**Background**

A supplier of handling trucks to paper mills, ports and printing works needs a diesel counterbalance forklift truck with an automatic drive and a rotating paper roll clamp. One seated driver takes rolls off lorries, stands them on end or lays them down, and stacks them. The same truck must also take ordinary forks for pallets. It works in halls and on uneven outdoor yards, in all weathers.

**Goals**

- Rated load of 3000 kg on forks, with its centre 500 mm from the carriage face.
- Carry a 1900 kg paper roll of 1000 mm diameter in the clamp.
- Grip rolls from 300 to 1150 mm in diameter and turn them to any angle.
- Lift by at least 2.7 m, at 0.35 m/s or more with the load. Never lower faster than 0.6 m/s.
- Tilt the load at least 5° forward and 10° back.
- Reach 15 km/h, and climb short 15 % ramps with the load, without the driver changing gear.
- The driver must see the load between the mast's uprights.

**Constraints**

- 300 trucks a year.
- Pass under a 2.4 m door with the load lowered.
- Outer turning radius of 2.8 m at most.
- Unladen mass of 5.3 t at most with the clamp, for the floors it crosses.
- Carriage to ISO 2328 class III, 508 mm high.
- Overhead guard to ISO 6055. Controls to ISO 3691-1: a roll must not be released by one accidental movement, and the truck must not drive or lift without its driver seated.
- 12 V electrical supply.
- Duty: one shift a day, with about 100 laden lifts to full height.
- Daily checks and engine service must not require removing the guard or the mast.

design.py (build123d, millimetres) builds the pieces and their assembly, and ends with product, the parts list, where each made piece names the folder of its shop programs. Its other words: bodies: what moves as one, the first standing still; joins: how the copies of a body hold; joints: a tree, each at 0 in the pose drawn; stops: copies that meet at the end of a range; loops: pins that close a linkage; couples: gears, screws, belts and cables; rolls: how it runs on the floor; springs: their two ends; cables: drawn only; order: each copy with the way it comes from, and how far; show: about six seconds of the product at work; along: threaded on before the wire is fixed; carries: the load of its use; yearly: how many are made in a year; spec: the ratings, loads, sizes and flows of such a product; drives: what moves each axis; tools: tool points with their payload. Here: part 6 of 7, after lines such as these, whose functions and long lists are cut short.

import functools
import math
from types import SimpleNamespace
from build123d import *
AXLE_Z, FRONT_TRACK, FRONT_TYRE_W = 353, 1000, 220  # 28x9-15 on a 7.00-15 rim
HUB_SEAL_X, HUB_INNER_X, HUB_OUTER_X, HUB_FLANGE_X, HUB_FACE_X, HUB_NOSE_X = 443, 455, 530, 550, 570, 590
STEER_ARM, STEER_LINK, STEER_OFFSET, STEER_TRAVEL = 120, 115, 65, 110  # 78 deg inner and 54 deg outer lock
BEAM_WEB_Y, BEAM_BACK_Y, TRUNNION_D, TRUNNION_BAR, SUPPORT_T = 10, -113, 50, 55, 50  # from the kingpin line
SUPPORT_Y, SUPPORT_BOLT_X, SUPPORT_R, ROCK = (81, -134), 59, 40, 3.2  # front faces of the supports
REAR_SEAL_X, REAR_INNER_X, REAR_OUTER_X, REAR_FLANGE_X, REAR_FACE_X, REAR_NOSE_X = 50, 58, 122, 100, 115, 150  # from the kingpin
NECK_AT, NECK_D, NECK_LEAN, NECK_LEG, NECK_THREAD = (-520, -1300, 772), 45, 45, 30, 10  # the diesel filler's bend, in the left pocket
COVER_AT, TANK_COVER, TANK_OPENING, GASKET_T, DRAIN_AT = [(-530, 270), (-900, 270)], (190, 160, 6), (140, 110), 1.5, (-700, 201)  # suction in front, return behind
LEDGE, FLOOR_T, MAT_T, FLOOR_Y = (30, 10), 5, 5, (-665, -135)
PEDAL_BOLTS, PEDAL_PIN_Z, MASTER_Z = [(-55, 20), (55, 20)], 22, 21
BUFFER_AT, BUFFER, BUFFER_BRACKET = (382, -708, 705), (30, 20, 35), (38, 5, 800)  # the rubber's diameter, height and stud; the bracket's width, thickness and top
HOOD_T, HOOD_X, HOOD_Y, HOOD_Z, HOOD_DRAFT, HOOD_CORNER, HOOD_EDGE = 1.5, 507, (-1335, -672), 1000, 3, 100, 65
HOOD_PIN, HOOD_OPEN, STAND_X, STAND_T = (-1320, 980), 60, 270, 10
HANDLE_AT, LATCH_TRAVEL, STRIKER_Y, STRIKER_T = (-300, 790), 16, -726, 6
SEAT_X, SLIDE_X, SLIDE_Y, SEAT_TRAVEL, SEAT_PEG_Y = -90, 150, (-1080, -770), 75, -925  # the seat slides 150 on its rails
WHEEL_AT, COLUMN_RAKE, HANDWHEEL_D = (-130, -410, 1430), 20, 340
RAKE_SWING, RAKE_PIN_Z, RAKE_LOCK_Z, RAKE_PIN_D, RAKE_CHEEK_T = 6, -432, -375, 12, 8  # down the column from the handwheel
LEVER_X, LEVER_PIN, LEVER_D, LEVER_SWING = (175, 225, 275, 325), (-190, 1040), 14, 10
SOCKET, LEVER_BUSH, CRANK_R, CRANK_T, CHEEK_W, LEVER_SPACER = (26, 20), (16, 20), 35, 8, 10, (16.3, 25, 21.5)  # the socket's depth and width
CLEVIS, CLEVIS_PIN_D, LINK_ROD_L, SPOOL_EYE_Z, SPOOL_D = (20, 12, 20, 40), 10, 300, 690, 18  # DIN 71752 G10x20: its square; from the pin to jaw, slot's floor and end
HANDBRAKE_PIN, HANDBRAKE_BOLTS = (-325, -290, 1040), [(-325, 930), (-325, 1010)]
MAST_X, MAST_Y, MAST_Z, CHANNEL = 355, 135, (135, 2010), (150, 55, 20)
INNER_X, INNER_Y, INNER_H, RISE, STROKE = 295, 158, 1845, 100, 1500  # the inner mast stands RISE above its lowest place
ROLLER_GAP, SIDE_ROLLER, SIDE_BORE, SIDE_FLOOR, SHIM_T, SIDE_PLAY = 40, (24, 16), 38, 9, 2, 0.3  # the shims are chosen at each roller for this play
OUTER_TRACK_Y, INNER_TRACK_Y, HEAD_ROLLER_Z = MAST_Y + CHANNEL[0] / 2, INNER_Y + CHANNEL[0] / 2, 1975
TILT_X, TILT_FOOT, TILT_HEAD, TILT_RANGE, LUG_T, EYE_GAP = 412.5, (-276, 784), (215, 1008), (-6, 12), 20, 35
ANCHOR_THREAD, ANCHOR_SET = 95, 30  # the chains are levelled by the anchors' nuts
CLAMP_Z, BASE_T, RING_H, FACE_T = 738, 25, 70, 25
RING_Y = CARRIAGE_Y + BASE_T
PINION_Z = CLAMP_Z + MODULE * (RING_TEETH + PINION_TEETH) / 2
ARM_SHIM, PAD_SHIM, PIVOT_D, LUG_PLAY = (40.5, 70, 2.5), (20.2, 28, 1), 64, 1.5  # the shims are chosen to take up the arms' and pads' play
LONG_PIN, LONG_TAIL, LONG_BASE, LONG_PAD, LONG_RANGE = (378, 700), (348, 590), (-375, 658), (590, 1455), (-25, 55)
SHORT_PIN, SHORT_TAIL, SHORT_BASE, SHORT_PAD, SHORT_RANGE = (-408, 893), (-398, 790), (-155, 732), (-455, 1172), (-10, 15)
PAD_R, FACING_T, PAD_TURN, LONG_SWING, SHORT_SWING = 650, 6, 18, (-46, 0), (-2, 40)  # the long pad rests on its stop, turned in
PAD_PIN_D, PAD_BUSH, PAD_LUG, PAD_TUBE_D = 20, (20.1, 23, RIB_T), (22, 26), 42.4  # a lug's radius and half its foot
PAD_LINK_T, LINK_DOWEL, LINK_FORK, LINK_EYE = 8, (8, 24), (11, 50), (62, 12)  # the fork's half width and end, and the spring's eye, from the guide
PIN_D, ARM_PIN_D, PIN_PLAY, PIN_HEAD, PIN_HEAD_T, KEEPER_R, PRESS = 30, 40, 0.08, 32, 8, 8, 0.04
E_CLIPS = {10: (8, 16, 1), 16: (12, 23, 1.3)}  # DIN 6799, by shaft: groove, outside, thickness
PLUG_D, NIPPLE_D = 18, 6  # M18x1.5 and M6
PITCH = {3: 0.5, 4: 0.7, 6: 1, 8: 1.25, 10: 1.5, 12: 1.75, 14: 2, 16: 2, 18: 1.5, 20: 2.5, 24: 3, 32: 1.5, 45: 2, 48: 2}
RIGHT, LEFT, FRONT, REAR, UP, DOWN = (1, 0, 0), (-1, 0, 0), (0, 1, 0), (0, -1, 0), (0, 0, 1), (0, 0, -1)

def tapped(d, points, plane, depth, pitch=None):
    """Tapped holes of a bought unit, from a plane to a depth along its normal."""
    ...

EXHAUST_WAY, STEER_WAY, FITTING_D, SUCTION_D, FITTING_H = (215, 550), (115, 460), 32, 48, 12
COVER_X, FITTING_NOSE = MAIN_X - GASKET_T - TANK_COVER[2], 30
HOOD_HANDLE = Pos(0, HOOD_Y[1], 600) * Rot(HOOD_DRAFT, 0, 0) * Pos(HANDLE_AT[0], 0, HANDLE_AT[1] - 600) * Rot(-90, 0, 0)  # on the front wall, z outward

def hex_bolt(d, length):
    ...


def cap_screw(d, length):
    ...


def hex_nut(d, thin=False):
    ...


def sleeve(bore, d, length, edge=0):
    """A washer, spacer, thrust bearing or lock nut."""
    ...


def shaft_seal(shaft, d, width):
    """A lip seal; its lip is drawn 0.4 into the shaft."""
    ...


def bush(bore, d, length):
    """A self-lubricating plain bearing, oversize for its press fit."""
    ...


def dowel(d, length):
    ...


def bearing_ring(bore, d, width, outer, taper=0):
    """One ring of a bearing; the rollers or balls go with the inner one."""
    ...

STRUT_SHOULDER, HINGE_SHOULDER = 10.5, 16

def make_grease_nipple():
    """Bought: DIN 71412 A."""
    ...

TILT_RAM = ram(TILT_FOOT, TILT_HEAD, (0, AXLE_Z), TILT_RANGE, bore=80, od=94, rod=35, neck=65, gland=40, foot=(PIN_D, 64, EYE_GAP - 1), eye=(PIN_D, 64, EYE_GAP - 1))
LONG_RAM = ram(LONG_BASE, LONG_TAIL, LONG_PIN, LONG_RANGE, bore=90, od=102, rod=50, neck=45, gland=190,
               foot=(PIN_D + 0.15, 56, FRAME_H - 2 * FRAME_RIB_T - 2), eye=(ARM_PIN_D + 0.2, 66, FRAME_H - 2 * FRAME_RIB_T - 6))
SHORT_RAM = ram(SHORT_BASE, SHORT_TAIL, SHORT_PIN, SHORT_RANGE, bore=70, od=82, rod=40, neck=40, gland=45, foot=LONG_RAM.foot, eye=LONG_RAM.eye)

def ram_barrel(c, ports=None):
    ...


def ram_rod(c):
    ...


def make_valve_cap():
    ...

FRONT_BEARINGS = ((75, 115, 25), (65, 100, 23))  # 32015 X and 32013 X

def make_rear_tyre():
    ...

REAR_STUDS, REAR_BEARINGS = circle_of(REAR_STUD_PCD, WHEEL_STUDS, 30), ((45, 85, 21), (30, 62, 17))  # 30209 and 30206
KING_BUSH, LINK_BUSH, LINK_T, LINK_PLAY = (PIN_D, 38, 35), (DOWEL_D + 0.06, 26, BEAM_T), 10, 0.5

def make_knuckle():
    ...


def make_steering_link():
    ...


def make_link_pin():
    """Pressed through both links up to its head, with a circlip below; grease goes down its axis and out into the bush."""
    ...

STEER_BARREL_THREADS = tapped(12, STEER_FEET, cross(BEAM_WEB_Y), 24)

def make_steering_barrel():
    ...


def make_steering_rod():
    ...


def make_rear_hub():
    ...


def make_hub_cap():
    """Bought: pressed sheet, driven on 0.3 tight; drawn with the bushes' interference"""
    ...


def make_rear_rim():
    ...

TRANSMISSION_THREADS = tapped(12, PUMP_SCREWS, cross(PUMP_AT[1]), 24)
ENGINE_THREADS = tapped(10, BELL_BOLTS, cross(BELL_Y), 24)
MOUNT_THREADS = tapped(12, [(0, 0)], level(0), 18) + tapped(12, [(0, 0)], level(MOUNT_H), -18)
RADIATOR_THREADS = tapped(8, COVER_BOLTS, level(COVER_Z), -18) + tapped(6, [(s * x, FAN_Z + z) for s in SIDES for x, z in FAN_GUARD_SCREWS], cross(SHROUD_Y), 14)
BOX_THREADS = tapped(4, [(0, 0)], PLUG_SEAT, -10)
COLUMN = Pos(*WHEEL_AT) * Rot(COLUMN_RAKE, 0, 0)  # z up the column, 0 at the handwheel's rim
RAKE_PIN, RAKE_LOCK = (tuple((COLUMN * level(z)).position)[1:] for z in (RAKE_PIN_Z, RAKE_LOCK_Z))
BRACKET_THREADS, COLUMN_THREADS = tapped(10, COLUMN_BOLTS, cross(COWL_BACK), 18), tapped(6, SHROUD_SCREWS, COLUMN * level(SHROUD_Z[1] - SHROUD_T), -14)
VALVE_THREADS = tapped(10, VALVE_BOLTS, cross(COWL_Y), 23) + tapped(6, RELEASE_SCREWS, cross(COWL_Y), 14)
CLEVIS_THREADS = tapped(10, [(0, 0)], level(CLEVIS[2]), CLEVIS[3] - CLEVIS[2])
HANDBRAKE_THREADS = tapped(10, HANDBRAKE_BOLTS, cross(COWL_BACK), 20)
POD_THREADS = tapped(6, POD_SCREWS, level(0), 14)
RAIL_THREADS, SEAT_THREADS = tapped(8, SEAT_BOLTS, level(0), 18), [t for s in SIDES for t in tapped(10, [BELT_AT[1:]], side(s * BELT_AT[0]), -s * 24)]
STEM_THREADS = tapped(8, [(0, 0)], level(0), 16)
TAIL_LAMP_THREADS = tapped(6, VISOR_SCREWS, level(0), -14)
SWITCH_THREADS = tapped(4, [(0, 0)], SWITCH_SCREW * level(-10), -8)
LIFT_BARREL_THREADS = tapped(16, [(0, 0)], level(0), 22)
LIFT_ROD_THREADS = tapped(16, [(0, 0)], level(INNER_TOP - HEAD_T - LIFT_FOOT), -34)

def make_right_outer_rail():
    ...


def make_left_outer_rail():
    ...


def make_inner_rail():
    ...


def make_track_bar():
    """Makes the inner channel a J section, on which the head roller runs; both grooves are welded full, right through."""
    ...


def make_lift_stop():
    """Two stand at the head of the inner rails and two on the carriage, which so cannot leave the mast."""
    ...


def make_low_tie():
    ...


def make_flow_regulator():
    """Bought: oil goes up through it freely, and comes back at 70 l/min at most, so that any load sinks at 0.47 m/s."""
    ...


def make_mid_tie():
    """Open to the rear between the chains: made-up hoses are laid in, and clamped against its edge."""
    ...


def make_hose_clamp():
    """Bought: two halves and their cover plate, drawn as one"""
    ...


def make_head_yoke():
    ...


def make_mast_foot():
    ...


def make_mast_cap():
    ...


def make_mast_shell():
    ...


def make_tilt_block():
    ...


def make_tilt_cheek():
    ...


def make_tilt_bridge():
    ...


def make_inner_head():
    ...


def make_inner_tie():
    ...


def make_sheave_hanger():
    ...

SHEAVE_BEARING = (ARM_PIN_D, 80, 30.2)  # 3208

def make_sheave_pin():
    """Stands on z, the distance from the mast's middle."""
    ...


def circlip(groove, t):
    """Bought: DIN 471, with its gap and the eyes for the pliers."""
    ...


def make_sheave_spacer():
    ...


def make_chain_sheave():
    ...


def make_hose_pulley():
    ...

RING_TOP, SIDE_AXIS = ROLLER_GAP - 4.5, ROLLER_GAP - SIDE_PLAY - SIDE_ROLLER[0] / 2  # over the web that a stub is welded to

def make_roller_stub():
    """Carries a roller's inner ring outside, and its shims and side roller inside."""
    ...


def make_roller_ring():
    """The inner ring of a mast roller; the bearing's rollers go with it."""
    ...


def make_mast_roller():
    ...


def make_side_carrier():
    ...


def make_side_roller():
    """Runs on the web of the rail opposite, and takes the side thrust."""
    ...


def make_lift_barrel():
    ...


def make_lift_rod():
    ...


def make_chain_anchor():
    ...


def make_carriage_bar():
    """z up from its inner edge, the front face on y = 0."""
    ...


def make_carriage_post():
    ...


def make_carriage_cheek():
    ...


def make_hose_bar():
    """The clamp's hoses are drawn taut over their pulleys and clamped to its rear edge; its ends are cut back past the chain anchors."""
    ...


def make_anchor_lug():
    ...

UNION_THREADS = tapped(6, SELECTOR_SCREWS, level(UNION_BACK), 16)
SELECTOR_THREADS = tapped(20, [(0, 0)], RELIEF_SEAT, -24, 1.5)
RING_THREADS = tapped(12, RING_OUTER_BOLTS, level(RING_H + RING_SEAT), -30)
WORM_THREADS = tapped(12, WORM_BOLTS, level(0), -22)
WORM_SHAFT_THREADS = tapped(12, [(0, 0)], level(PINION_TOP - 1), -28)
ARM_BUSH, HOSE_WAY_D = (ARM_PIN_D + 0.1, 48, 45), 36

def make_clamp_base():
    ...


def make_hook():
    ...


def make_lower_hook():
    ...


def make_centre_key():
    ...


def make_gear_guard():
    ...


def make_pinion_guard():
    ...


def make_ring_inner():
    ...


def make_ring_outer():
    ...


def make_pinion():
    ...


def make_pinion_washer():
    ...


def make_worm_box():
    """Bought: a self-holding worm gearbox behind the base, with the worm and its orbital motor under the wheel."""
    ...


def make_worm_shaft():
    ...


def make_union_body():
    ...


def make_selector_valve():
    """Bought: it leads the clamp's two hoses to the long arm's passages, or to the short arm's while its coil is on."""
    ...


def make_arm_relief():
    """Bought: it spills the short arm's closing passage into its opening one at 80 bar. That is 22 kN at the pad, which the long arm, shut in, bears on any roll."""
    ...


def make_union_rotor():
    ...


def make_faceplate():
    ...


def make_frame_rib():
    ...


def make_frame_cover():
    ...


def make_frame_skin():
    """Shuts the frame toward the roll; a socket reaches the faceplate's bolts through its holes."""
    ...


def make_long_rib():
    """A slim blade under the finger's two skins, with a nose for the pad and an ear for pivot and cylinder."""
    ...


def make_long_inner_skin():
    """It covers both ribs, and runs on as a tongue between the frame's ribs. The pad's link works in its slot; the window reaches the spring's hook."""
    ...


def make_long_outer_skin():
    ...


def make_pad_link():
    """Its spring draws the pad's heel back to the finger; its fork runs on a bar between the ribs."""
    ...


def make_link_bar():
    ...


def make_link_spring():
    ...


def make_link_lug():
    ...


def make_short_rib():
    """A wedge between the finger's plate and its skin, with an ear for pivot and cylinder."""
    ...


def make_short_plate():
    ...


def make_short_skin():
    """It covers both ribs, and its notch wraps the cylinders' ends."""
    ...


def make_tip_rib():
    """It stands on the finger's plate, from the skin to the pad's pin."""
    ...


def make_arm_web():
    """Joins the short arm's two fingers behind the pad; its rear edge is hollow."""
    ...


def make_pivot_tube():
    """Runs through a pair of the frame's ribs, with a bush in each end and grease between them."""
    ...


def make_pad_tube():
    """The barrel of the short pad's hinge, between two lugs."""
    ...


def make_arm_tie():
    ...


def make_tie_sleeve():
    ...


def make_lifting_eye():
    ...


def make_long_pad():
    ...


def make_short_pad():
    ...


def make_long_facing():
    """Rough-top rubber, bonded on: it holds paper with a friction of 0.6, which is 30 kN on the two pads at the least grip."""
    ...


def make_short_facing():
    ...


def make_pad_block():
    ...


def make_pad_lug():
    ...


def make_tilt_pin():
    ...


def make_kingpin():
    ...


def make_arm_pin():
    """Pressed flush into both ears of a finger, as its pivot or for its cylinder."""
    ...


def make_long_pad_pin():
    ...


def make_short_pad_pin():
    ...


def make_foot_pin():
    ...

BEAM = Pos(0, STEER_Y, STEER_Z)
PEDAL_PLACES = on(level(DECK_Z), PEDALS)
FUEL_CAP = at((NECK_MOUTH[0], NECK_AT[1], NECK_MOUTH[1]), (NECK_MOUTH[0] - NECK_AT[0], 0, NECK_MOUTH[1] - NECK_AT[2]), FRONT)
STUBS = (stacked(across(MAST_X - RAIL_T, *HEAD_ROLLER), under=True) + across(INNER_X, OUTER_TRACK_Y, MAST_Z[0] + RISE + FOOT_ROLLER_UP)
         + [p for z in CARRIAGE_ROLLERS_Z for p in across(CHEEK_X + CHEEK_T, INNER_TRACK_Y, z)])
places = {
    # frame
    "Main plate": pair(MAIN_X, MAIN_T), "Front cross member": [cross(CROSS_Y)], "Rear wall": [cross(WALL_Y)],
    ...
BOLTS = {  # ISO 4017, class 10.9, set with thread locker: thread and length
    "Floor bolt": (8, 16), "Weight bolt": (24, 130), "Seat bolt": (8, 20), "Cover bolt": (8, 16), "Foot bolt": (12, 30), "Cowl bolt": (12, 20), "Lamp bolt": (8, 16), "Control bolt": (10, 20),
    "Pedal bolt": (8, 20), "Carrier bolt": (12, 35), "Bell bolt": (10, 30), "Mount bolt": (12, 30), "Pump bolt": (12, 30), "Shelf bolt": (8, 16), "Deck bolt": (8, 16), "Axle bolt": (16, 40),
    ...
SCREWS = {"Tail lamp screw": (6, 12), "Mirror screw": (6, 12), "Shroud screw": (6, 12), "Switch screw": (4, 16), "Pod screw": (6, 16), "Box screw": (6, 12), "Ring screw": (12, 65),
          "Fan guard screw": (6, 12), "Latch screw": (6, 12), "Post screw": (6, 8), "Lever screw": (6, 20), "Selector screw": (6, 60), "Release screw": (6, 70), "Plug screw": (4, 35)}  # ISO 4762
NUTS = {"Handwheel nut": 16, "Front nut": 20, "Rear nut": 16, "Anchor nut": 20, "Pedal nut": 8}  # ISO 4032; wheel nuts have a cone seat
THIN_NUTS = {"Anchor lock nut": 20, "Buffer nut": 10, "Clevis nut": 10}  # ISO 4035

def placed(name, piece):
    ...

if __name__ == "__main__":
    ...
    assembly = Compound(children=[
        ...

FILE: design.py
        *placed("Support bush", bush(TRUNNION_D, TRUNNION_D + 10, SUPPORT_T)),  # Support bush
        *placed("Support bolt", hex_bolt(*BOLTS["Support bolt"])),  # Support bolt
        *placed("Steering barrel", make_steering_barrel()),  # Steering barrel
        *placed("Steering rod", make_steering_rod()),  # Steering rod
        *placed("Cylinder bolt", hex_bolt(*BOLTS["Cylinder bolt"])),  # Cylinder bolt
        *placed("Knuckle", make_knuckle()),  # Knuckle
        *placed("King bush", bush(*KING_BUSH)),  # King bush
        *placed("Thrust bearing", sleeve(PIN_D, 47, 11, 0.5)),  # Thrust bearing
        *placed("Kingpin", make_kingpin()),  # Kingpin
        *placed("Kingpin keeper", hex_bolt(*BOLTS["Kingpin keeper"])),  # Kingpin keeper
        *placed("Steering link", make_steering_link()),  # Steering link
        *placed("Link pin", make_link_pin()),  # Link pin
        *placed("Link bush", bush(*LINK_BUSH)),  # Link bush
        *placed("Link circlip", circlip(19, 1.2)),  # Link circlip
        *placed("Grease nipple", make_grease_nipple()),  # Grease nipple
        *placed("Rear hub", make_rear_hub()),  # Rear hub
        *placed("Rear seal", shaft_seal(55, 85, 7)),  # Rear seal
        *placed("Rear inner cone", bearing_ring(*REAR_BEARINGS[0], False, 2)),  # Rear inner cone
        *placed("Rear inner cup", bearing_ring(*REAR_BEARINGS[0], True, 2)),  # Rear inner cup
        *placed("Rear outer cone", bearing_ring(*REAR_BEARINGS[1], False, -2)),  # Rear outer cone
        *placed("Rear outer cup", bearing_ring(*REAR_BEARINGS[1], True, -2)),  # Rear outer cup
        *placed("Rear lock nut", sleeve(24, 42, 12, 0.5)),  # Rear lock nut
        *placed("Rear stud", hex_bolt(*BOLTS["Rear stud"])),  # Rear stud
        *placed("Hub cap", make_hub_cap()),  # Hub cap
        *placed("Rear rim", make_rear_rim()),  # Rear rim
        *placed("Rear tyre", make_rear_tyre()),  # Rear tyre
        *placed("Rear nut", hex_nut(NUTS["Rear nut"])),  # Rear nut
        *placed("Left outer rail", make_left_outer_rail()),  # Left outer rail
        *placed("Right outer rail", make_right_outer_rail()),  # Right outer rail
        *placed("Low tie", make_low_tie()),  # Low tie
        *placed("Mid tie", make_mid_tie()),  # Mid tie
        *placed("Head yoke", make_head_yoke()),  # Head yoke
        *placed("Flow regulator", make_flow_regulator()),  # Flow regulator
        *placed("Regulator bolt", hex_bolt(*BOLTS["Regulator bolt"])),  # Regulator bolt
        *placed("Hose clamp", make_hose_clamp()),  # Hose clamp
        *placed("Hose clamp bolt", hex_bolt(*BOLTS["Hose clamp bolt"])),  # Hose clamp bolt
        *placed("Mast foot", make_mast_foot()),  # Mast foot
        *placed("Mast cap", make_mast_cap()),  # Mast cap
        *placed("Mast shell", make_mast_shell()),  # Mast shell
        *placed("Cap bolt", hex_bolt(*BOLTS["Cap bolt"])),  # Cap bolt
        *placed("Tilt block", make_tilt_block()),  # Tilt block
        *placed("Tilt cheek", make_tilt_cheek()),  # Tilt cheek
        *placed("Tilt bridge", make_tilt_bridge()),  # Tilt bridge
        *placed("Tilt barrel", ram_barrel(TILT_RAM, FRONT)),  # Tilt barrel
        *placed("Tilt rod", ram_rod(TILT_RAM)),  # Tilt rod
        *placed("Tilt pin", make_tilt_pin()),  # Tilt pin
        *placed("Tilt keeper", hex_bolt(*BOLTS["Tilt keeper"])),  # Tilt keeper
        *placed("Roller stub", make_roller_stub()),  # Roller stub
        *placed("Mast roller", make_mast_roller()),  # Mast roller
        *placed("Roller ring", make_roller_ring()),  # Roller ring
        *placed("Roller shim", sleeve(25, SIDE_BORE - 1, SHIM_T)),  # Roller shim
        *placed("Side carrier", make_side_carrier()),  # Side carrier
        *placed("Side roller", make_side_roller()),  # Side roller
        *placed("Lift stop", make_lift_stop()),  # Lift stop
        *placed("Lift barrel", make_lift_barrel()),  # Lift barrel
        *placed("Lift rod", make_lift_rod()),  # Lift rod
        *placed("Barrel bolt", hex_bolt(*BOLTS["Barrel bolt"])),  # Barrel bolt
        *placed("Rod bolt", hex_bolt(*BOLTS["Rod bolt"])),  # Rod bolt
        *placed("Inner rail", make_inner_rail()),  # Inner rail
        *placed("Track bar", make_track_bar()),  # Track bar
        *placed("Inner head", make_inner_head()),  # Inner head
        *placed("Inner tie", make_inner_tie()),  # Inner tie
        *placed("Sheave hanger", make_sheave_hanger()),  # Sheave hanger
        *placed("Sheave pin", make_sheave_pin()),  # Sheave pin
        *placed("Sheave spacer", make_sheave_spacer()),  # Sheave spacer
        *placed("Hose pulley", make_hose_pulley()),  # Hose pulley
        *placed("Chain sheave", make_chain_sheave()),  # Chain sheave
        *placed("Sheave inner ring", bearing_ring(*SHEAVE_BEARING, False)),  # Sheave inner ring
        *placed("Sheave outer ring", bearing_ring(*SHEAVE_BEARING, True)),  # Sheave outer ring
        *placed("Circlip", circlip(37.5, 1.75)),  # Circlip
        *placed("Chain anchor", make_chain_anchor()),  # Chain anchor
        *placed("Anchor lock nut", hex_nut(THIN_NUTS["Anchor lock nut"], thin=True)),  # Anchor lock nut
        *placed("Anchor nut", hex_nut(NUTS["Anchor nut"])),  # Anchor nut
        *placed("Carriage bar", make_carriage_bar()),  # Carriage bar
        *placed("Carriage post", make_carriage_post()),  # Carriage post
        *placed("Carriage cheek", make_carriage_cheek()),  # Carriage cheek
        *placed("Anchor lug", make_anchor_lug()),  # Anchor lug
        *placed("Hose bar", make_hose_bar()),  # Hose bar
        *placed("Clamp base", make_clamp_base()),  # Clamp base
        *placed("Hook", make_hook()),  # Hook
        *placed("Hook bolt", hex_bolt(*BOLTS["Hook bolt"])),  # Hook bolt
        *placed("Lower hook", make_lower_hook()),  # Lower hook
        *placed("Lower hook bolt", hex_bolt(*BOLTS["Lower hook bolt"])),  # Lower hook bolt
        *placed("Centre key", make_centre_key()),  # Centre key
        *placed("Gear guard", make_gear_guard()),  # Gear guard
        *placed("Pinion guard", make_pinion_guard()),  # Pinion guard
        *placed("Ring inner", make_ring_inner()),  # Ring inner
        *placed("Ring outer", make_ring_outer()),  # Ring outer
        *placed("Ring screw", cap_screw(*SCREWS["Ring screw"])),  # Ring screw
        *placed("Worm box", make_worm_box()),  # Worm box
        *placed("Worm shaft", make_worm_shaft()),  # Worm shaft
        *placed("Worm bolt", hex_bolt(*BOLTS["Worm bolt"])),  # Worm bolt
        *placed("Pinion", make_pinion()),  # Pinion
        *placed("Pinion washer", make_pinion_washer()),  # Pinion washer
        *placed("Pinion bolt", hex_bolt(*BOLTS["Pinion bolt"])),  # Pinion bolt
        *placed("Union body", make_union_body()),  # Union body
        *placed("Union rotor", make_union_rotor()),  # Union rotor
        *placed("Union bolt", hex_bolt(*BOLTS["Union bolt"])),  # Union bolt
        *placed("Selector valve", make_selector_valve()),  # Selector valve
        *placed("Selector screw", cap_screw(*SCREWS["Selector screw"])),  # Selector screw
        *placed("Arm relief", make_arm_relief()),  # Arm relief
        *placed("Faceplate", make_faceplate()),  # Faceplate
        *placed("Face bolt", hex_bolt(*BOLTS["Face bolt"])),  # Face bolt
        *placed("Frame rib", make_frame_rib()),  # Frame rib
        *placed("Frame cover", make_frame_cover()),  # Frame cover
        *placed("Frame skin", make_frame_skin()),  # Frame skin
        *placed("Arm pin", make_arm_pin()),  # Arm pin
        *placed("Foot pin", make_foot_pin()),  # Foot pin
        *placed("Arm bush", bush(*ARM_BUSH)),  # Arm bush
        *placed("Pivot tube", make_pivot_tube()),  # Pivot tube
        *placed("Arm shim", sleeve(*ARM_SHIM)),  # Arm shim
        *placed("Long rib", make_long_rib()),  # Long rib
        *placed("Long inner skin", make_long_inner_skin()),  # Long inner skin
        *placed("Long outer skin", make_long_outer_skin()),  # Long outer skin
        *placed("Short rib", make_short_rib()),  # Short rib
        *placed("Short plate", make_short_plate()),  # Short plate
        *placed("Short skin", make_short_skin()),  # Short skin
        *placed("Arm tie", make_arm_tie()),  # Arm tie
        *placed("Tie sleeve", make_tie_sleeve()),  # Tie sleeve
        *placed("Tip rib", make_tip_rib()),  # Tip rib
        *placed("Arm web", make_arm_web()),  # Arm web
        *placed("Lifting eye", make_lifting_eye()),  # Lifting eye
        *placed("Long pad", make_long_pad()),  # Long pad
        *placed("Short pad", make_short_pad()),  # Short pad
        *placed("Long facing", make_long_facing()),  # Long facing
        *placed("Short facing", make_short_facing()),  # Short facing
        *placed("Pad block", make_pad_block()),  # Pad block
        *placed("Pad lug", make_pad_lug()),  # Pad lug
        *placed("Pad tube", make_pad_tube()),  # Pad tube
        *placed("Long pad pin", make_long_pad_pin()),  # Long pad pin
        *placed("Short pad pin", make_short_pad_pin()),  # Short pad pin
        *placed("Pad bush", bush(*PAD_BUSH)),  # Pad bush
        *placed("Pad shim", sleeve(*PAD_SHIM)),  # Pad shim
        *placed("Pad link", make_pad_link()),  # Pad link
        *placed("Link lug", make_link_lug()),  # Link lug
        *placed("Link dowel", dowel(*LINK_DOWEL)),  # Link dowel
        *placed("Link bar", make_link_bar()),  # Link bar
        *placed("Link spring", make_link_spring()),  # Link spring
        *placed("Long barrel", ram_barrel(LONG_RAM, UP)),  # Long barrel
        *placed("Long rod", ram_rod(LONG_RAM)),  # Long rod
        *placed("Valve cap", make_valve_cap()),  # Valve cap
        *placed("Short barrel", ram_barrel(SHORT_RAM, UP)),  # Short barrel
        *placed("Short rod", ram_rod(SHORT_RAM)),  # Short rod
    ])


# ================================================================ what the pieces are
S235, S355, S550, DC01, C45, CRMO = "mild steel S235", "structural steel S355", "structural steel S550", "steel DC01", "steel C45", "alloy steel 42CrMo4"
YELLOW, GREY, PALE, BLACK, ZINC, BRIGHT = "#f2a60a paint", "#3b3d42 paint", "#c5c9b6 paint", "#1d1e21 paint", "zinc steel", "steel"
MADE = [
    (S355, YELLOW, "Main plate, Front cross member, Rear wall, Tower cap, Tilt lug, Lug spacer, Tail plate, Tail deck, Tail end, Engine bracket, "
                   "Wall rib, Shelf gusset, Weight horn, Radiator shelf, Tower, Leg stand"),
    (S235, YELLOW, "Left side skin, Right side skin, Left fender, Right fender, Step plate, Step wall, Sill, Fuel tank top, Oil tank top, Left pocket, Right pocket, "
                   "Floor ledge, Hood stand, Strut lug, Striker, Tank cover, Suction cover, Tank baffle, Filler tray, Pocket tray"),
    ("cast iron", YELLOW, "Counterweight"),
    ("galvanised steel DX51D", ZINC, "Step tread"),
    (DC01, GREY, "Hood, Radiator cover"),
    (S355, GREY, "Guard rail, Rear tie, Front tie, Roof"),
    (S235, GREY, "Floor plate, Floor hatch, Hood arm, Seat plate, Buffer bracket, Left post, Right post, Post foot, Left cowl leg, Right cowl leg, Leg cap, Cowl, "
                 "Lamp bracket, Visor, Beacon bracket, Mirror pad, Latch plate, Left post sleeve, Right post sleeve, Lever cheek, Lever socket, Lever crank"),
    (S235, BLACK, "Fan guard"),
    (CRMO, GREY, "Lever"),
    (S550, GREY, "Left outer rail, Right outer rail, Inner rail, Track bar"),  # the mast's rollers press on them with up to 1100 MPa
    (S355, GREY, "Low tie, Mid tie, Head yoke, Mast foot, Mast cap, Tilt block, Tilt cheek, Tilt bridge, Inner head, Inner tie, "
                 "Sheave hanger, Roller stub, Carriage bar, Carriage post, Carriage cheek, Anchor lug, Hose bar, Lift stop"),
    (S355, BLACK, "Axle tube, Axle flange, Beam plate, Beam web, Beam back, Trunnion, Rock stop, Axle support, Steering link"),
    ("cast steel", BLACK, "Axle bowl"),
    ("ductile iron", BLACK, "Front hub, Rear hub"),
    (S355, PALE, "Clamp base, Hook, Centre key, Faceplate, Frame rib, Frame cover, Long rib, Short rib, Long pad, Short pad, Pad lug, Lifting eye, Lower hook, Pivot tube, Short plate, Tip rib"),
    (S235, PALE, "Gear guard, Pinion guard, Long inner skin, Long outer skin, Short skin, Frame skin, Arm tie, Tie sleeve, Pad block, Arm web, Pad tube, Pad link, Link lug, Link bar"),
    ("rubber NR", "#c5c9b6 rubber", "Long facing, Short facing"),
    (CRMO, BLACK, "Half shaft, Knuckle"),
    ("case-hardening steel 16MnCr5", BRIGHT, "Pinion"),
    (C45, BRIGHT, "Kingpin, Tilt pin, Arm pin, Foot pin, Long pad pin, Short pad pin, Sheave pin, Chain sheave, Link pin"),
    (S235, ZINC, "Tow pin, Sheave spacer, Pinion washer, Axle shim, Lever shaft"),
    ("stainless steel 304", "stainless steel", "Tail pipe"),
    ("acetal (POM)", "black plastic", "Hose pulley"),
    ("ABS", "black plastic", "Column shroud"),
    ("rubber NBR", "black rubber", "Floor mat, Tank gasket"),
    ("FR4", "green plastic", "Interlock board"),
    ("spring steel", BRIGHT, "Link spring"),
]
STEEL, DARK, PLASTIC, RUBBER, BRONZE = (C45, BRIGHT), (S355, BLACK), ("ABS", "black plastic"), ("rubber NBR", "black rubber"), ("phosphor bronze", "bronze")
ROD, CASTING, AMBER = (C45, "chrome"), ("cast iron", "#5a6068 paint"), ("PC", "#f08010 plastic")
BOUGHT = {  # what is ordered: its parts, each with material and finish, and grams
    "diesel engine, 4 cylinders, 2.67 l, 39 kW, with 12 V starter, alternator, oil pressure switch and fan 410": [("Engine", CASTING, 258000), ("Fan", ("PA6", "white plastic"), 2800)],
    "powershift transmission with torque converter, 12 V solenoids and differential, 16:1": [("Transmission", CASTING, 162000), ("Side gear", STEEL, 1600)],
    "rubber engine mount 76 x 50, M12": [("Engine mount", RUBBER, 520)],
    "gear pump 32 cm3, 200 bar, with priority valve": [("Pump", ("aluminium A380", "aluminium"), 6200)],
    "cross-flow radiator, core 480 x 420 x 68, 40 kW, with oil cooler and fan shroud": [("Radiator", ("aluminium 3003-H14", BLACK), 16000)],
    "exhaust silencer 170 x 430": [("Silencer", ("stainless steel 304", "stainless steel"), 7500)],
    "canister air filter, 7 inch": [("Air filter", PLASTIC, 2400)],
    "lead-acid battery 12 V 80 Ah in its tray": [("Battery", ("PP", "black plastic"), 21000)],
    "fuse box 12 V 60 A with start and horn relays": [("Fuse box", PLASTIC, 450)],
    "disc horn 90, 12 V 3 A": [("Horn", DARK, 280)],
    "flanged ABS enclosure 124 x 104 x 42, IP67, with board bosses and a sealed, keyed 24-way socket": [("Control box", PLASTIC, 150)],
    "sealed, keyed 24-way plug, IP67, for a jack screw": [("Box plug", ("PBT-GF30", "black plastic"), 55)],
    "endless sponge seal for the 124 x 104 enclosure": [("Lid seal", ("rubber EPDM", "black rubber"), 1)],
    "plain lid for the 124 x 104 enclosure": [("Control lid", PLASTIC, 27)],
    **{f"rubber grommet 22 x 17 for a {wall} wall": [(f"{name} grommet", RUBBER, 2)] for name, wall in (("Floor", FLOOR_T), ("Hood", HOOD_T))},
    "hardened washer ISO 7089 16": [("Axle washer", (C45, ZINC), 11)],
    "hardened washer ISO 7089 24": [("Weight washer", (C45, ZINC), 32)],
    "penny washer 6.4 x 18 x 1": [("Shroud washer", (S235, ZINC), 1.7)],
    "weld-in tank fitting M32x1.5 with hose adaptor": [("Tank fitting", (S235, ZINC), 210)],
    "weld-in tank fitting 32, plain nose, with hose adaptor": [("Fuel return", (S235, ZINC), 210)],
    "weld-in tank fitting M48x2, bore 38, with hose adaptor": [("Suction fitting", (S235, ZINC), 350)],
    "screw-on suction strainer 80 x 190, 125 um, 100 l/min, M48x2": [("Oil strainer", (S235, ZINC), 560)],
    "screw-on suction strainer, 100 um, M32x1.5": [("Strainer", (S235, ZINC), 280)],
    "screw-on in-tank return filter, 20 um, with bypass, M32x1.5": [("Return filter", (S235, ZINC), 450)],
    "capacitive fuel level sender 460, M18x1.5, 12 V": [("Fuel sender", ("aluminium A380", "aluminium"), 190)],
    "taper plug DIN 906 M18x1.5": [("Oil plug", (C45, ZINC), 17)],
    "axle breather M18x1.5": [("Breather", (S235, ZINC), 45)],
    "grease nipple DIN 71412 A M6": [("Grease nipple", (C45, ZINC), 3)],
    "weld-in filler neck with breather cap and dipstick, 50": [("Filler cap", (S235, BLACK), 420)],
    "weld-in filler neck 45, bent 45 deg, M45x2": [("Filler neck", (S235, BLACK), 390)],
    "vented diesel cap M45x2 with seal": [("Fuel cap", ("PA6", "black plastic"), 45)],
    "brake line tee M10x1 with lug": [("Brake tee", ("brass CW617N", "brass"), 75)],
    "hydraulic drum brake 314 x 80 with parking lever": [("Brake", DARK, 8500)],
    "brake drum 314": [("Brake drum", ("cast iron", BLACK), 14500)],
    "wheel 28x9-15, 14 ply, on a 7.00-15 rim": [("Front rim", DARK, 27000), ("Front tyre", ("rubber NR", "black rubber"), 36000)],
    "wheel 6.50-10, 10 ply, on a divided 5.00F-10 rim": [("Rear rim", DARK, 9500), ("Rear tyre", ("rubber NR", "black rubber"), 16000)],
    "tapered roller bearing 32015 X": [("Front inner cone", STEEL, 620), ("Front inner cup", STEEL, 300)],
    "tapered roller bearing 32013 X": [("Front outer cone", STEEL, 420), ("Front outer cup", STEEL, 210)],
    "tapered roller bearing 30209": [("Rear inner cone", STEEL, 320), ("Rear inner cup", STEEL, 160)],
    "tapered roller bearing 30206": [("Rear outer cone", STEEL, 150), ("Rear outer cup", STEEL, 80)],
    "double-row ball bearing 3208-2RS": [("Sheave inner ring", STEEL, 360), ("Sheave outer ring", STEEL, 220)],
    "thrust ball bearing 51106": [("Thrust bearing", STEEL, 65)],
    "sealed mast roller bearing 55 x 110 x 34": [("Mast roller", STEEL, 1200), ("Roller ring", STEEL, 450)],
    "side roller insert 38 for a combined mast bearing": [("Side carrier", STEEL, 150), ("Side roller", STEEL, 42)],
    "shim pack DIN 988 25 x 37, 2 thick": [("Roller shim", STEEL, 9)],
    "hardened shim pack 40 x 70, 2.5 thick": [("Arm shim", STEEL, 50)],
    "shim ring DIN 988 20 x 28 x 1": [("Pad shim", STEEL, 2.4)],
    "shim pack 12 x 22, 2.8 thick": [("Hinge shim", STEEL, 6)],
    "shaft seal 90 x 120 x 11": [("Front seal", RUBBER, 90)],
    "shaft seal 55 x 85 x 7": [("Rear seal", RUBBER, 40)],
    "self-locking bearing nut M60x2": [("Front lock nut", STEEL, 180)],
    "self-locking bearing nut M24x2": [("Rear lock nut", STEEL, 85)],
    "pressed hub cap 94": [("Hub cap", DARK, 240)],
    "bronze bush 50 x 60 x 50": [("Support bush", BRONZE, 380)],
    "bronze bush 30 x 38 x 35": [("King bush", BRONZE, 130)],
    "bronze bush 40 x 48 x 45 with grease grooves": [("Arm bush", BRONZE, 215)],
    "flanged bronze half shell 95 x 105 x 44": [("Mast shell", BRONZE, 330)],
    "hardened steel bush 20 x 26 x 20 with grease groove": [("Link bush", STEEL, 33)],
    "circlip DIN 471 20 x 1.2": [("Link circlip", ("spring steel", "blackened steel"), 1.3)],
    "hardened dowel pin ISO 8734 10 x 28": [("Shaft dowel", STEEL, 17)],
    "self-lubricating steel-backed bush 20 x 23 x 15": [("Pad bush", BRONZE, 12)],
    "sintered bronze bush 16 x 20 x 20": [("Lever bush", BRONZE, 16)],
    "nylon spacer 16.3 x 25 x 21.5": [("Lever spacer", ("PA6", "black plastic"), 6)],
    "clevis DIN 71752 G10x20": [("Clevis", ("free-cutting steel 11SMnPb30", ZINC), 74)],
    "grooved clevis pin 10 x 20": [("Clevis pin", ("free-cutting steel 11SMnPb30", ZINC), 16)],
    "rubber buffer 30 x 20 with steel stud M10x35": [("Hood buffer", ("rubber NR", "black rubber"), 45)],
    "circlip DIN 471 40 x 1.75": [("Circlip", ("spring steel", "blackened steel"), 7)],
    "shoulder screw ISO 7379 12 x 10, M10": [("Shoulder screw", STEEL, 30)],
    "shoulder screw ISO 7379 12 x 16, M10": [("Hinge screw", STEEL, 35)],
    "leaf chain anchor bolt M20 for LH1244": [("Chain anchor", STEEL, 600)],
    "double-rod steering cylinder 70/40 x 220": [("Steering barrel", DARK, 6500), ("Steering rod", ROD, 6000)],
    "tilt cylinder 80/35 with lock valve and screwed rod eye, 175 bar": [("Tilt barrel", (S355, GREY), 7500), ("Tilt rod", ROD, 4800)],
    "lift cylinder 56/45 x 1500 with hose-burst valve, 175 bar": [("Lift barrel", (S355, GREY), 19000), ("Lift rod", ROD, 22500)],
    "clamp cylinder 90/50 with check valve, 160 bar": [("Long barrel", (S355, PALE), 19000), ("Long rod", ROD, 13000)],
    "clamp cylinder 70/40 with check valve, 160 bar": [("Short barrel", (S355, PALE), 5500), ("Short rod", ROD, 4500)],
    "push-on protective cap 56": [("Valve cap", ("PP", "#f2c010 plastic"), 130)],
    "slewing ring 340 x 516 with outer gear, module 6, 84 teeth": [("Ring inner", (CRMO, BLACK), 19500), ("Ring outer", (CRMO, BLACK), 27000)],
    "self-holding worm gearbox 20:1, 125 centres, with orbital motor 80 cm3": [("Worm box", ("cast iron", PALE), 42000), ("Worm shaft", STEEL, 2200)],
    "four-passage hydraulic rotary union, 210 bar": [("Union body", STEEL, 7000), ("Union rotor", STEEL, 3200)],
    "6/2 solenoid selector valve, 12 V 3 A, 250 bar, with a cavity for a cross-port relief": [("Selector valve", ("cast iron", BLACK), 2400)],
    "relief valve cartridge M20x1.5, set to 80 bar": [("Arm relief", (C45, ZINC), 150)],
    "2/2 solenoid poppet valve, normally closed, free return, 12 V 1.5 A, 250 bar": [("Release valve", (S355, ZINC), 850)],
    "pressure-compensated lowering flow regulator, 70 l/min, free lifting, 250 bar, one inlet and two outlets": [("Flow regulator", (S355, ZINC), 1400)],
    "twin hose clamp DIN 3015-3, 2 x 16, with cover plate": [("Hose clamp", ("PP", "black plastic"), 65)],
    "steering column with rake clamp and hydrostatic metering unit 120 cm3": [("Column bracket", DARK, 2400), ("Steering column", DARK, 7400), ("Steering shaft", STEEL, 900)],
    "handwheel 340 with keyed steel hub and spinner knob": [("Handwheel", PLASTIC, 950), ("Handwheel hub", STEEL, 170)],
    "push-in horn button 12 V with slip ring contact": [("Horn button", PLASTIC, 40)],
    "column switch 12 V for direction and lights, with key switch and horn slip ring": [("Column switch", PLASTIC, 260), ("Stalk", PLASTIC, 45)],
    "instrument cluster 12 V 3 W with warning buzzer": [("Instrument pod", PLASTIC, 900)],
    "four-spool control valve, 175 bar, 160 bar port reliefs, spring centred, with 12 V lock solenoid": [("Control valve", ("cast iron", BLACK), 17000), ("Spool", ROD, 380)],
    "push-on rubber lever knob for 14 rod": [("Lever knob", RUBBER, 45)],
    "push-on lever knob for 14 rod with two 12 V push buttons": [("Switch knob", RUBBER, 55)],
    "ratchet parking brake lever with switch": [("Handbrake base", DARK, 1200), ("Handbrake lever", PLASTIC, 450)],
    "spring-return floor pedal with 19 mm master cylinder and reservoir": [("Pedal base", DARK, 1700), ("Treadle", ("aluminium A380", BLACK), 450)],
    "spring-return floor pedal for a throttle cable": [("Accelerator base", DARK, 800), ("Accelerator treadle", ("aluminium A380", BLACK), 450)],
    "low-profile vinyl seat on latching slides of 150, with belt anchors and 12 V seat switch": [("Seat rails", DARK, 2000), ("Seat", ("PVC", "#25272b plastic"), 12000)],
    "retracting lap belt ISO 24135": [("Belt retractor", PLASTIC, 650)],
    "lap belt buckle on its stalk": [("Belt buckle", PLASTIC, 250)],
    "screw-on steel paddle latch with sprung bolt, 5 kN": [("Hood handle", DARK, 380), ("Latch bolt", STEEL, 25)],
    "gas spring 22/8, 900 N": [("Strut tube", DARK, 300), ("Strut rod", ROD, 110)],
    "ribbed plug for 50 x 50 tube": [("Rail plug", ("HDPE", "black plastic"), 25)],
    "headlamp 12 V 55 W": [("Headlamp", PLASTIC, 380), ("Headlamp lens", ("glass", "clear"), 150)],
    "indicator lamp 12 V 21 W": [("Indicator", AMBER, 140)],
    "three-chamber tail lamp 12 V 21 W": [("Tail lamp", PLASTIC, 190), ("Red lens", ("PC", "#c8141c plastic"), 25), ("Amber lens", AMBER, 16), ("White lens", ("PC", "white plastic"), 16)],
    "LED beacon 12 V 6 W": [("Beacon base", PLASTIC, 160), ("Beacon lens", AMBER, 70)],
    "panoramic rear-view mirror": [("Mirror", PLASTIC, 260), ("Mirror glass", ("glass", "chrome"), 120)],
}


def screw_thread(d, z0, z1, male, pitch=None):
    return [{"male": male, "d": d, "pitch": pitch or PITCH[d], "from": [0, 0, z0], "to": [0, 0, z1]}]


FRONT_THREAD_X, REAR_THREAD_X = HUB_OUTER_X + FRONT_BEARINGS[1][2] + 2, REAR_OUTER_X + REAR_BEARINGS[1][2] + 2
THREADS = {
    "Steering barrel": STEER_BARREL_THREADS, "Transmission": TRANSMISSION_THREADS, "Engine": ENGINE_THREADS, "Engine mount": MOUNT_THREADS, "Radiator": RADIATOR_THREADS,
    "Column bracket": BRACKET_THREADS, "Seat rails": RAIL_THREADS, "Steering column": COLUMN_THREADS, "Column switch": SWITCH_THREADS, "Control valve": VALVE_THREADS, "Handbrake base": HANDBRAKE_THREADS, "Instrument pod": POD_THREADS,
    "Seat": SEAT_THREADS, "Headlamp": STEM_THREADS, "Indicator": STEM_THREADS, "Beacon base": STEM_THREADS, "Tail lamp": TAIL_LAMP_THREADS, "Lift barrel": LIFT_BARREL_THREADS,
    "Lift rod": LIFT_ROD_THREADS, "Ring outer": RING_THREADS, "Worm box": WORM_THREADS, "Worm shaft": WORM_SHAFT_THREADS, "Union body": UNION_THREADS,
    "Selector valve": SELECTOR_THREADS, "Arm relief": screw_thread(20, 0, -20, True, 1.5), "Control box": BOX_THREADS, "Clevis": CLEVIS_THREADS,
    "Suction fitting": screw_thread(SUCTION_D, -TANK_COVER[2], -FITTING_NOSE, True), "Oil strainer": screw_thread(SUCTION_D, -TANK_COVER[2], -FITTING_NOSE - 4, False),
    "Filler neck": [thread | {"male": True} for thread in tapped(NECK_D, [(0, 0)], FUEL_CAP, -NECK_THREAD)], "Fuel cap": screw_thread(NECK_D, -NECK_THREAD, 0, False),
    "Hood buffer": screw_thread(10, BUFFER[1], sum(BUFFER[1:]), True),
    **{name: screw_thread(10, -length, -length - 10, True) for name, length in (("Shoulder screw", STRUT_SHOULDER), ("Hinge screw", HINGE_SHOULDER))},
    "Tank fitting": screw_thread(FITTING_D, -TANK_COVER[2], -FITTING_NOSE, True), **dict.fromkeys(("Strainer", "Return filter"), screw_thread(FITTING_D, -TANK_COVER[2], -FITTING_NOSE - 4, False)),
    **dict.fromkeys(("Oil plug", "Breather"), screw_thread(PLUG_D, 0, -10, True)), "Fuel sender": screw_thread(PLUG_D, 0, -12, True), "Grease nipple": screw_thread(NIPPLE_D, 0, -5.5, True),
    "Front lock nut": screw_thread(60, 0, 11, False, 2), "Rear lock nut": screw_thread(24, 0, 12, False, 2),
    "Chain anchor": screw_thread(20, 0, -ANCHOR_THREAD, True), "Steering shaft": screw_thread(16, -56, -36, True),
    "Axle tube": screw_thread(60, FRONT_THREAD_X, FRONT_THREAD_X + 17, True, 2), "Knuckle": screw_thread(24, REAR_THREAD_X, REAR_THREAD_X + 15, True, 2),
}
pieces = {name: {"folder": name.lower().replace(" ", "_"), "material": material, "finish": finish} for material, finish, names in MADE for name in names.split(", ")}
pieces |= {name: {"bought": unit, "material": material, "finish": finish, "grams": grams} for unit, parts in BOUGHT.items() for name, (material, finish), grams in parts}
pieces |= {name: {"bought": f"{standard} M{d}x{length}"} for standard, table in (("ISO4017", BOLTS), ("ISO4762", SCREWS)) for name, (d, length) in table.items()}
pieces |= {name: {"bought": f"{standard} M{d}"} for standard, table in (("ISO4032", NUTS), ("ISO4035", THIN_NUTS)) for name, d in table.items()}
pieces |= {name: {"bought": f"DIN6799 {E_CLIPS[d][0]}"} for name, d in (("Clevis clip", CLEVIS_PIN_D), ("Shaft clip", LEVER_BUSH[0]))}
pieces |= {"Tapping screw": {"bought": "TAPPING 2.9x9.5"}, "Link rod": {"bought": f"ROD M10x{LINK_ROD_L}"}, "Link dowel": {"bought": "ISO2338 {}x{}".format(*LINK_DOWEL)}}
pieces["Circlip"]["flexible"] = pieces["Link circlip"]["flexible"] = True
for name, threads in THREADS.items():
    pieces[name]["threads"] = threads


# ================================================================ what moves as one, and what holds it together
def copies(text):
    """The copies in a list such as "Hood, Tilt pin-1-2": all of a piece, or those numbered."""
    lists = [item.split("-") for item in text.split(", ")]
    return [f"{name}-{k}" for name, *numbers in lists for k in numbers or range(1, len(places[name]) + 1)]


def half(k, text):
    """The left or lower half (k = 0) or the right or upper half (k = 1) of each piece's copies."""
    return [copy for item in map(copies, text.split(", ")) for copy in item[k * len(item) // 2:][: len(item) // 2]]

def joined(how, table):
    """Joins between pieces, copy by copy: left to left and right to right."""
    pairs = [(copies(a), copies(b)) for a, others in table.items() for b in others.split(", ")]
    return [[a[k * len(a) // n], b[k * len(b) // n], how] for a, b in pairs for n in [max(len(a), len(b))] for k in range(n)]


HANDS, TIERS = list(enumerate(("left", "right"))), list(enumerate(("lower", "upper")))
LEVERS = ("lift lever", "tilt lever", "rotator lever", "clamp lever")
PEDAL_PARTS = {"inching pedal": "Pedal base-1, Treadle-1", "brake pedal": "Pedal base-2, Treadle-2", "accelerator": "Accelerator base, Accelerator treadle"}
ROLLERS = [(f"{hand} {name}", body) for name, body in (("head", "outer mast"), ("foot", "inner mast"), ("low", "carriage"), ("middle", "carriage"), ("top", "carriage")) for _, hand in HANDS]
ARM_PARTS, HINGE_PARTS = "Arm tie, Lifting eye, Arm pin", "Pad lug, Pad bush, Pad shim"
bodies = {
    "frame": copies("Main plate"),
    "steer axle": copies("Beam plate, Beam web, Beam back, Trunnion, Rock stop, Steering barrel, Cylinder bolt, Kingpin, Kingpin keeper, Thrust bearing"),
    "steering rod": copies("Steering rod, Link bush-1-3"),
    "outer mast": copies("Left outer rail, Right outer rail, Low tie, Mid tie, Head yoke, Mast foot, Mast cap, Mast shell, Cap bolt, Tilt block, Tilt cheek, Tilt bridge, Tilt pin-3-4, Tilt keeper-3-4, "
                         "Lift barrel, Barrel bolt, Flow regulator, Regulator bolt, Hose clamp-1-2, Hose clamp bolt-1-2, Chain anchor-1-2, Anchor lock nut-1-2, Anchor nut-1-2"),
    "inner mast": copies("Inner rail, Track bar, Inner head, Inner tie, Sheave hanger, Sheave pin, Sheave spacer, Sheave inner ring, Circlip, Lift rod, Rod bolt, Lift stop-1-2"),
    "carriage": copies("Carriage bar, Carriage post, Carriage cheek, Anchor lug, Hose bar, Hose clamp-3-4, Hose clamp bolt-3-4, Lift stop-3-4, Chain anchor-3-4, Anchor lock nut-3-4, Anchor nut-3-4, "
                       "Clamp base, Hook, Hook bolt, Lower hook, Lower hook bolt, Centre key, Gear guard, Pinion guard, Ring inner, Ring screw, Worm box, Worm bolt, Union body, Union bolt, "
                       "Selector valve, Selector screw, Arm relief"),
    "pinion": copies("Worm shaft, Pinion, Pinion washer, Pinion bolt"),
    "rotator": copies("Ring outer, Faceplate, Face bolt, Frame rib, Frame cover, Frame skin, Pivot tube, Arm bush, Arm shim, Foot pin, Grease nipple-7-8-9-10, Union rotor"),
    "long arm": copies("Long rib, Long inner skin, Long outer skin, Tie sleeve, Long pad pin, Link bar, Link spring") + half(0, ARM_PARTS),
    "short arm": copies("Short rib, Short plate, Short skin, Arm web, Tip rib, Short pad pin") + half(1, ARM_PARTS),
    "long pad": copies("Long pad, Long facing, Link lug, Link dowel") + half(0, HINGE_PARTS),
    "short pad": copies("Short pad, Short facing, Pad block, Pad tube") + half(1, HINGE_PARTS),
    "hood": copies("Hood, Hood arm, Seat plate, Hood handle, Hood grommet, Seat rails, Seat bolt, Shoulder screw-2, Latch plate, Latch screw, Buffer bracket, Hood buffer, Buffer nut"),
    "seat": copies("Seat, Belt retractor, Belt buckle, Belt bolt"),
    "latch": copies("Latch bolt"),
    "strut tube": copies("Strut tube"),
    "strut rod": copies("Strut rod"),
    "column": copies("Steering column, Column shroud, Shroud washer, Shroud screw, Column switch, Switch screw"),
    "handwheel": copies("Steering shaft, Handwheel, Handwheel hub, Handwheel nut, Horn button"),
    "handbrake": copies("Handbrake lever"),
    "fan": copies("Fan"),
}
for k, hand in HANDS:
    bodies |= {
        f"{hand} wheel": half(k, "Front hub, Brake drum, Front seal, Front inner cup, Front outer cup, Front stud, Half shaft, Shaft dowel, Shaft bolt, Front rim, Front tyre, Front nut, Side gear"),
        f"{hand} knuckle": half(k, "Knuckle, King bush, Link bush-2-4, Grease nipple-5-6, Rear inner cone, Rear outer cone, Rear lock nut"),
        f"{hand} link": half(k, "Steering link, Link pin, Link circlip, Grease nipple-1-2-3-4"),
        f"{hand} rear wheel": half(k, "Rear hub, Rear seal, Rear inner cup, Rear outer cup, Rear stud, Hub cap, Rear rim, Rear tyre, Rear nut"),
        f"{hand} tilt barrel": half(k, "Tilt barrel"), f"{hand} tilt rod": half(k, "Tilt rod"),
        f"{hand} sheave": half(k, "Chain sheave, Sheave outer ring"), f"{hand} hose pulley": half(k, "Hose pulley"), f"{hand} stalk": half(k, "Stalk")}
for k, tier in TIERS:
    bodies |= {f"{tier} long barrel": half(k, "Long barrel, Valve cap"), f"{tier} long rod": half(k, "Long rod"), f"{tier} short barrel": half(k, "Short barrel"), f"{tier} short rod": half(k, "Short rod"),
               f"{tier} pad link": half(k, "Pad link")}
for k, (name, body) in enumerate(ROLLERS, 1):
    bodies[body] += copies(f"Roller stub-{k}, Roller ring-{k}, Roller shim-{k}, Side carrier-{k}")
    bodies |= {f"{name} roller": [f"Mast roller-{k}"], f"{name} side roller": [f"Side roller-{k}"]}
for k, (name, knob) in enumerate(zip(LEVERS, copies("Lever knob, Switch knob")), 1):
    bodies[name] = copies(f"Lever-{k}, Lever socket-{k}, Lever crank-{k}, Lever bush-{k}, Lever screw-{k}, {knob}")
    bodies[f"{name} link"] = copies(", ".join([f"Link rod-{k}", *(f"{part}-{k}-{k + 4}" for part in ("Clevis", "Clevis nut", "Clevis pin", "Clevis clip"))]))
    bodies[f"{name} spool"] = [f"Spool-{k}"]
bodies |= {name: copies(parts)[1:] for name, parts in PEDAL_PARTS.items()}

joins = joined("weld", {
    "Main plate": "Front cross member, Rear wall, Step plate, Engine bracket, Floor ledge, Wall rib, Shelf gusset",
    "Tank cover-1-3": "Tank fitting", "Tank cover-2": "Fuel return", "Suction cover": "Suction fitting", "Tank baffle": "Main plate-2, Right side skin",
    "Main plate-1": "Left fender, Left side skin, Fuel tank top", "Main plate-2": "Right fender, Right side skin, Oil tank top",
    "Left side skin": "Left fender, Left pocket, Fuel tank top, Tower cap-1, Sill-1, Step plate-1, Step wall-1, Rear wall, Tower-1",
    "Right side skin": "Right fender, Right pocket, Oil tank top, Tower cap-2, Sill-2, Step plate-2, Step wall-2, Rear wall, Tower-2",
    "Step wall-1": "Fuel tank top, Main plate-1", "Step wall-2": "Oil tank top, Main plate-2",
    "Left pocket": "Filler tray, Pocket tray-2", "Right pocket": "Pocket tray-1-3", "Filler tray": "Left side skin, Filler neck",
    "Filler neck": "Fuel tank top", "Filler cap": "Oil tank top", "Step plate": "Step wall, Step tread",
    "Left fender": "Tilt lug-1-2, Step plate-1, Leg stand-1", "Right fender": "Tilt lug-3-4, Step plate-2, Leg stand-2", "Tower": "Tower cap", "Tower-1": "Fuel tank top", "Tower-2": "Oil tank top",
    "Tilt lug": "Lug spacer", "Tilt lug-2-3": "Main plate", "Lug spacer-1": "Left fender", "Lug spacer-2": "Right fender", "Fuel tank top": "Striker", "Front tie": "Mirror pad",
    "Rear wall": "Tail plate, Radiator shelf, Hood stand, Strut lug, Fuel tank top, Oil tank top, Wall rib, Shelf gusset, Weight horn", "Weight horn": "Radiator shelf",
    "Tail plate": "Tail deck, Tail end, Radiator shelf", "Tail deck": "Tail end", "Silencer": "Tail pipe",
    "Cowl": "Lever cheek", "Lever socket": "Lever crank",
    "Hood": "Hood arm, Seat plate, Latch plate, Buffer bracket", "Guard rail": "Leg cap, Rear tie, Front tie, Roof, Lamp bracket", "Roof": "Rear tie, Front tie", "Rear tie": "Visor",
    "Left post": "Guard rail-1, Post foot-1, Beacon bracket", "Right post": "Guard rail-2, Post foot-2", "Post foot-1": "Left post sleeve", "Post foot-2": "Right post sleeve",
    "Left cowl leg": "Leg cap-1, Cowl", "Right cowl leg": "Leg cap-2, Cowl",
    "Axle tube": "Axle bowl, Axle flange",
    "Beam plate": "Beam web, Beam back", "Beam plate-2": "Rock stop", "Beam web": "Trunnion-1", "Beam back": "Trunnion-2",
    "Left outer rail": "Low tie, Mid tie, Head yoke, Mast foot-1, Tilt block-1, Tilt bridge-1, Roller stub-1",
    "Right outer rail": "Low tie, Mid tie, Head yoke, Mast foot-2, Tilt block-2, Tilt bridge-2, Roller stub-2",
    "Tilt bridge": "Tilt block, Tilt cheek", "Inner rail": "Track bar, Inner head, Inner tie, Roller stub-3-4, Lift stop-1-2", "Inner head": "Sheave hanger",
    "Carriage cheek": "Carriage bar-1, Carriage bar-2, Anchor lug, Hose bar, Roller stub-5-6, Roller stub-7-8, Roller stub-9-10, Lift stop-3-4", "Carriage post": "Carriage bar-1, Carriage bar-2",
    "Clamp base": "Centre key, Gear guard, Pinion guard", "Faceplate": "Frame rib, Frame cover", "Frame skin": "Frame rib, Frame cover",
    "Frame rib": "Pivot tube-1-2, Pivot tube-3-4", "Frame cover": "Pivot tube-1-2, Pivot tube-3-4",
    "Long rib": "Long inner skin, Long outer skin, Link bar-1-3, Link bar-2-4", "Arm tie-1-2": "Tie sleeve",
    "Long rib-2-3": "Arm tie-1, Arm tie-2", "Long rib-1-4": "Lifting eye-1-2", "Long pad": "Pad lug-1-2-3-4, Link lug",
    "Short rib": "Short plate, Short skin", "Short rib-2-3": "Arm tie-3, Arm tie-4", "Short rib-1-4": "Lifting eye-3-4", "Short plate": "Tip rib, Arm web",
    "Short pad": "Pad lug-5-6-7-8, Pad block", "Pad lug-5-6-7-8": "Pad tube",
}) + joined("press", {
    "Front hub": "Front seal, Front inner cup, Front outer cup, Shaft dowel", "Rear hub": "Rear seal, Rear inner cup, Rear outer cup, Hub cap", "Axle support": "Support bush",
    "Knuckle": "King bush, Link bush-2-4", "Steering rod": "Link bush-1-3", "Handwheel": "Horn button",
    "Steering link-1": "Link pin-1-2", "Steering link-2": "Link pin-1-2", "Steering link-3": "Link pin-3-4", "Steering link-4": "Link pin-3-4",
    "Roller stub": "Roller ring, Side carrier", "Sheave pin": "Sheave hanger, Sheave inner ring", "Chain sheave": "Sheave outer ring",
    "Pivot tube": "Arm bush", "Long rib": "Arm pin-1-2, Arm pin-3-4, Long pad pin", "Short rib": "Arm pin-5-6, Arm pin-7-8", "Tip rib": "Short pad pin",
    "Frame rib": "Foot pin", "Frame cover": "Foot pin", "Pad lug": "Pad bush", "Link lug": "Link dowel", "Long barrel": "Valve cap",
    "Lever-1-2-3": "Lever knob", "Lever-4": "Switch knob", "Lever socket": "Lever bush", "Guard rail": "Rail plug",
    "Hood": "Hood grommet", "Floor plate": "Floor grommet",  # these snap in behind the sheet
}) + joined("glue", {"Long pad": "Long facing", "Short pad": "Short facing"})
joins += joined("clamp", {"Column switch": "Steering column"}) + joined("rests", {"Tow pin": "Counterweight", "Floor mat": "Floor hatch"})
# The bowl's flange and the half shafts' flanges are sealed with liquid gasket, which is not drawn


# ================================================================ joints
def hinge(name, on, at, axis, span=None, moves=None, **more):
    return {"name": name, "type": "hinge", "on": on, "moves": moves or name, "at": list(at), "axis": list(axis), **({"range": list(span)} if span else {}), **more}


def slide(name, on, at, axis, span, moves=None, **more):
    return hinge(name, on, at, axis, span, moves, **more) | {"type": "slide"}


def spot(place, *point):
    return list((place * Pos(*point)).position)


def way_of(place, *way):
    return list(Vector(spot(place, *way)) - place.position)


joints = [
    hinge("rock", "frame", BEAM.position, FRONT, (-ROCK, ROCK), "steer axle", holds_by="load"),
    slide("steering", "steer axle", spot(BEAM, 0, -STEER_OFFSET), RIGHT, (-STEER_TRAVEL, STEER_TRAVEL), "steering rod"),
    hinge("tilt", "frame", (0, 0, AXLE_Z), RIGHT, TILT_RANGE, "outer mast"),
    slide("lift", "outer mast", (0, OUTER_TRACK_Y, MAST_Z[1]), UP, (-RISE, STROKE - RISE), "inner mast"),
    slide("carriage", "inner mast", (0, INNER_TRACK_Y, CLAMP_Z), UP, (-RISE, STROKE - RISE)),
    hinge("rotator", "carriage", (0, RING_Y, CLAMP_Z), FRONT, after={"lift": 300}),
    hinge("pinion", "carriage", (0, RING_Y, PINION_Z), FRONT),
    hinge("long arm", "rotator", (*LONG_PIN, CLAMP_Z), UP, LONG_RANGE),
    hinge("short arm", "rotator", (*SHORT_PIN, CLAMP_Z), UP, SHORT_RANGE),
    hinge("long pad", "long arm", (*LONG_PAD, CLAMP_Z), UP, LONG_SWING, holds_by="load", after={"long arm": 53}),  # it swings furthest on the smallest roll
    hinge("short pad", "short arm", (*SHORT_PAD, CLAMP_Z), UP, SHORT_SWING, holds_by="load"),
    hinge("hood", "frame", (0, *HOOD_PIN), RIGHT, (0, HOOD_OPEN), holds_by=["Strut tube-1", "Strut rod-1"], after={"latch": LATCH_TRAVEL}),
    slide("latch", "hood", HOOD_HANDLE.position, way_of(HOOD_HANDLE, *UP), (0, LATCH_TRAVEL), holds_by=["Hood handle-1", "Latch bolt-1"]),
    slide("seat", "hood", (SEAT_X, SEAT_PEG_Y, HOOD_Z), FRONT, (-SEAT_TRAVEL, SEAT_TRAVEL), holds_by=["Seat rails-1", "Seat-1"]),
    hinge("column", "frame", (WHEEL_AT[0], *RAKE_PIN), RIGHT, (-RAKE_SWING, RAKE_SWING), holds_by=["Column bracket-1", "Steering column-1"]),
    hinge("handwheel", "column", WHEEL_AT, way_of(COLUMN, *UP), holds_by="hand"),
    hinge("handbrake", "frame", HANDBRAKE_PIN, RIGHT, (0, 45), holds_by=["Handbrake base-1", "Handbrake lever-1"]),
    hinge("fan", "frame", places["Fan"][0].position, REAR),
    *[hinge(name, "frame", (x, *LEVER_PIN), RIGHT, (-LEVER_SWING, LEVER_SWING), holds_by=["Control valve-1", f"Spool-{k}"]) for k, (name, x) in enumerate(zip(LEVERS, LEVER_X), 1)],
    *[hinge(name, "frame", spot(place, 0, 0, PEDAL_PIN_Z), RIGHT, (-22, 0), holds_by=copies(parts)) for (name, parts), place in zip(PEDAL_PARTS.items(), PEDAL_PLACES)],
    *[hinge(f"{name} roller", body, spot(place, 0, 0, ROLLER_GAP / 2), RIGHT) for (name, body), place in zip(ROLLERS, STUBS)],
    *[hinge(f"{name} side roller", body, spot(place, 0, 0, SIDE_AXIS), FRONT) for (name, body), place in zip(ROLLERS, STUBS)],
]
loops = []


def add_ram(name, parts, on, to, place, c):
    """A cylinder between two bodies: its barrel swings, its rod slides, and the rod's eye closes the loop."""
    axis = way_of(place, *UP)
    joints.append(hinge(f"{name} {parts}", on, place.position, axis))
    joints.append(slide(f"{name} rod", f"{name} {parts}", place.position, way_of(place, *RIGHT), c.travel))
    loops.append({"between": [f"{name} rod", to], "at": spot(place, c.drawn, 0), "axis": axis})
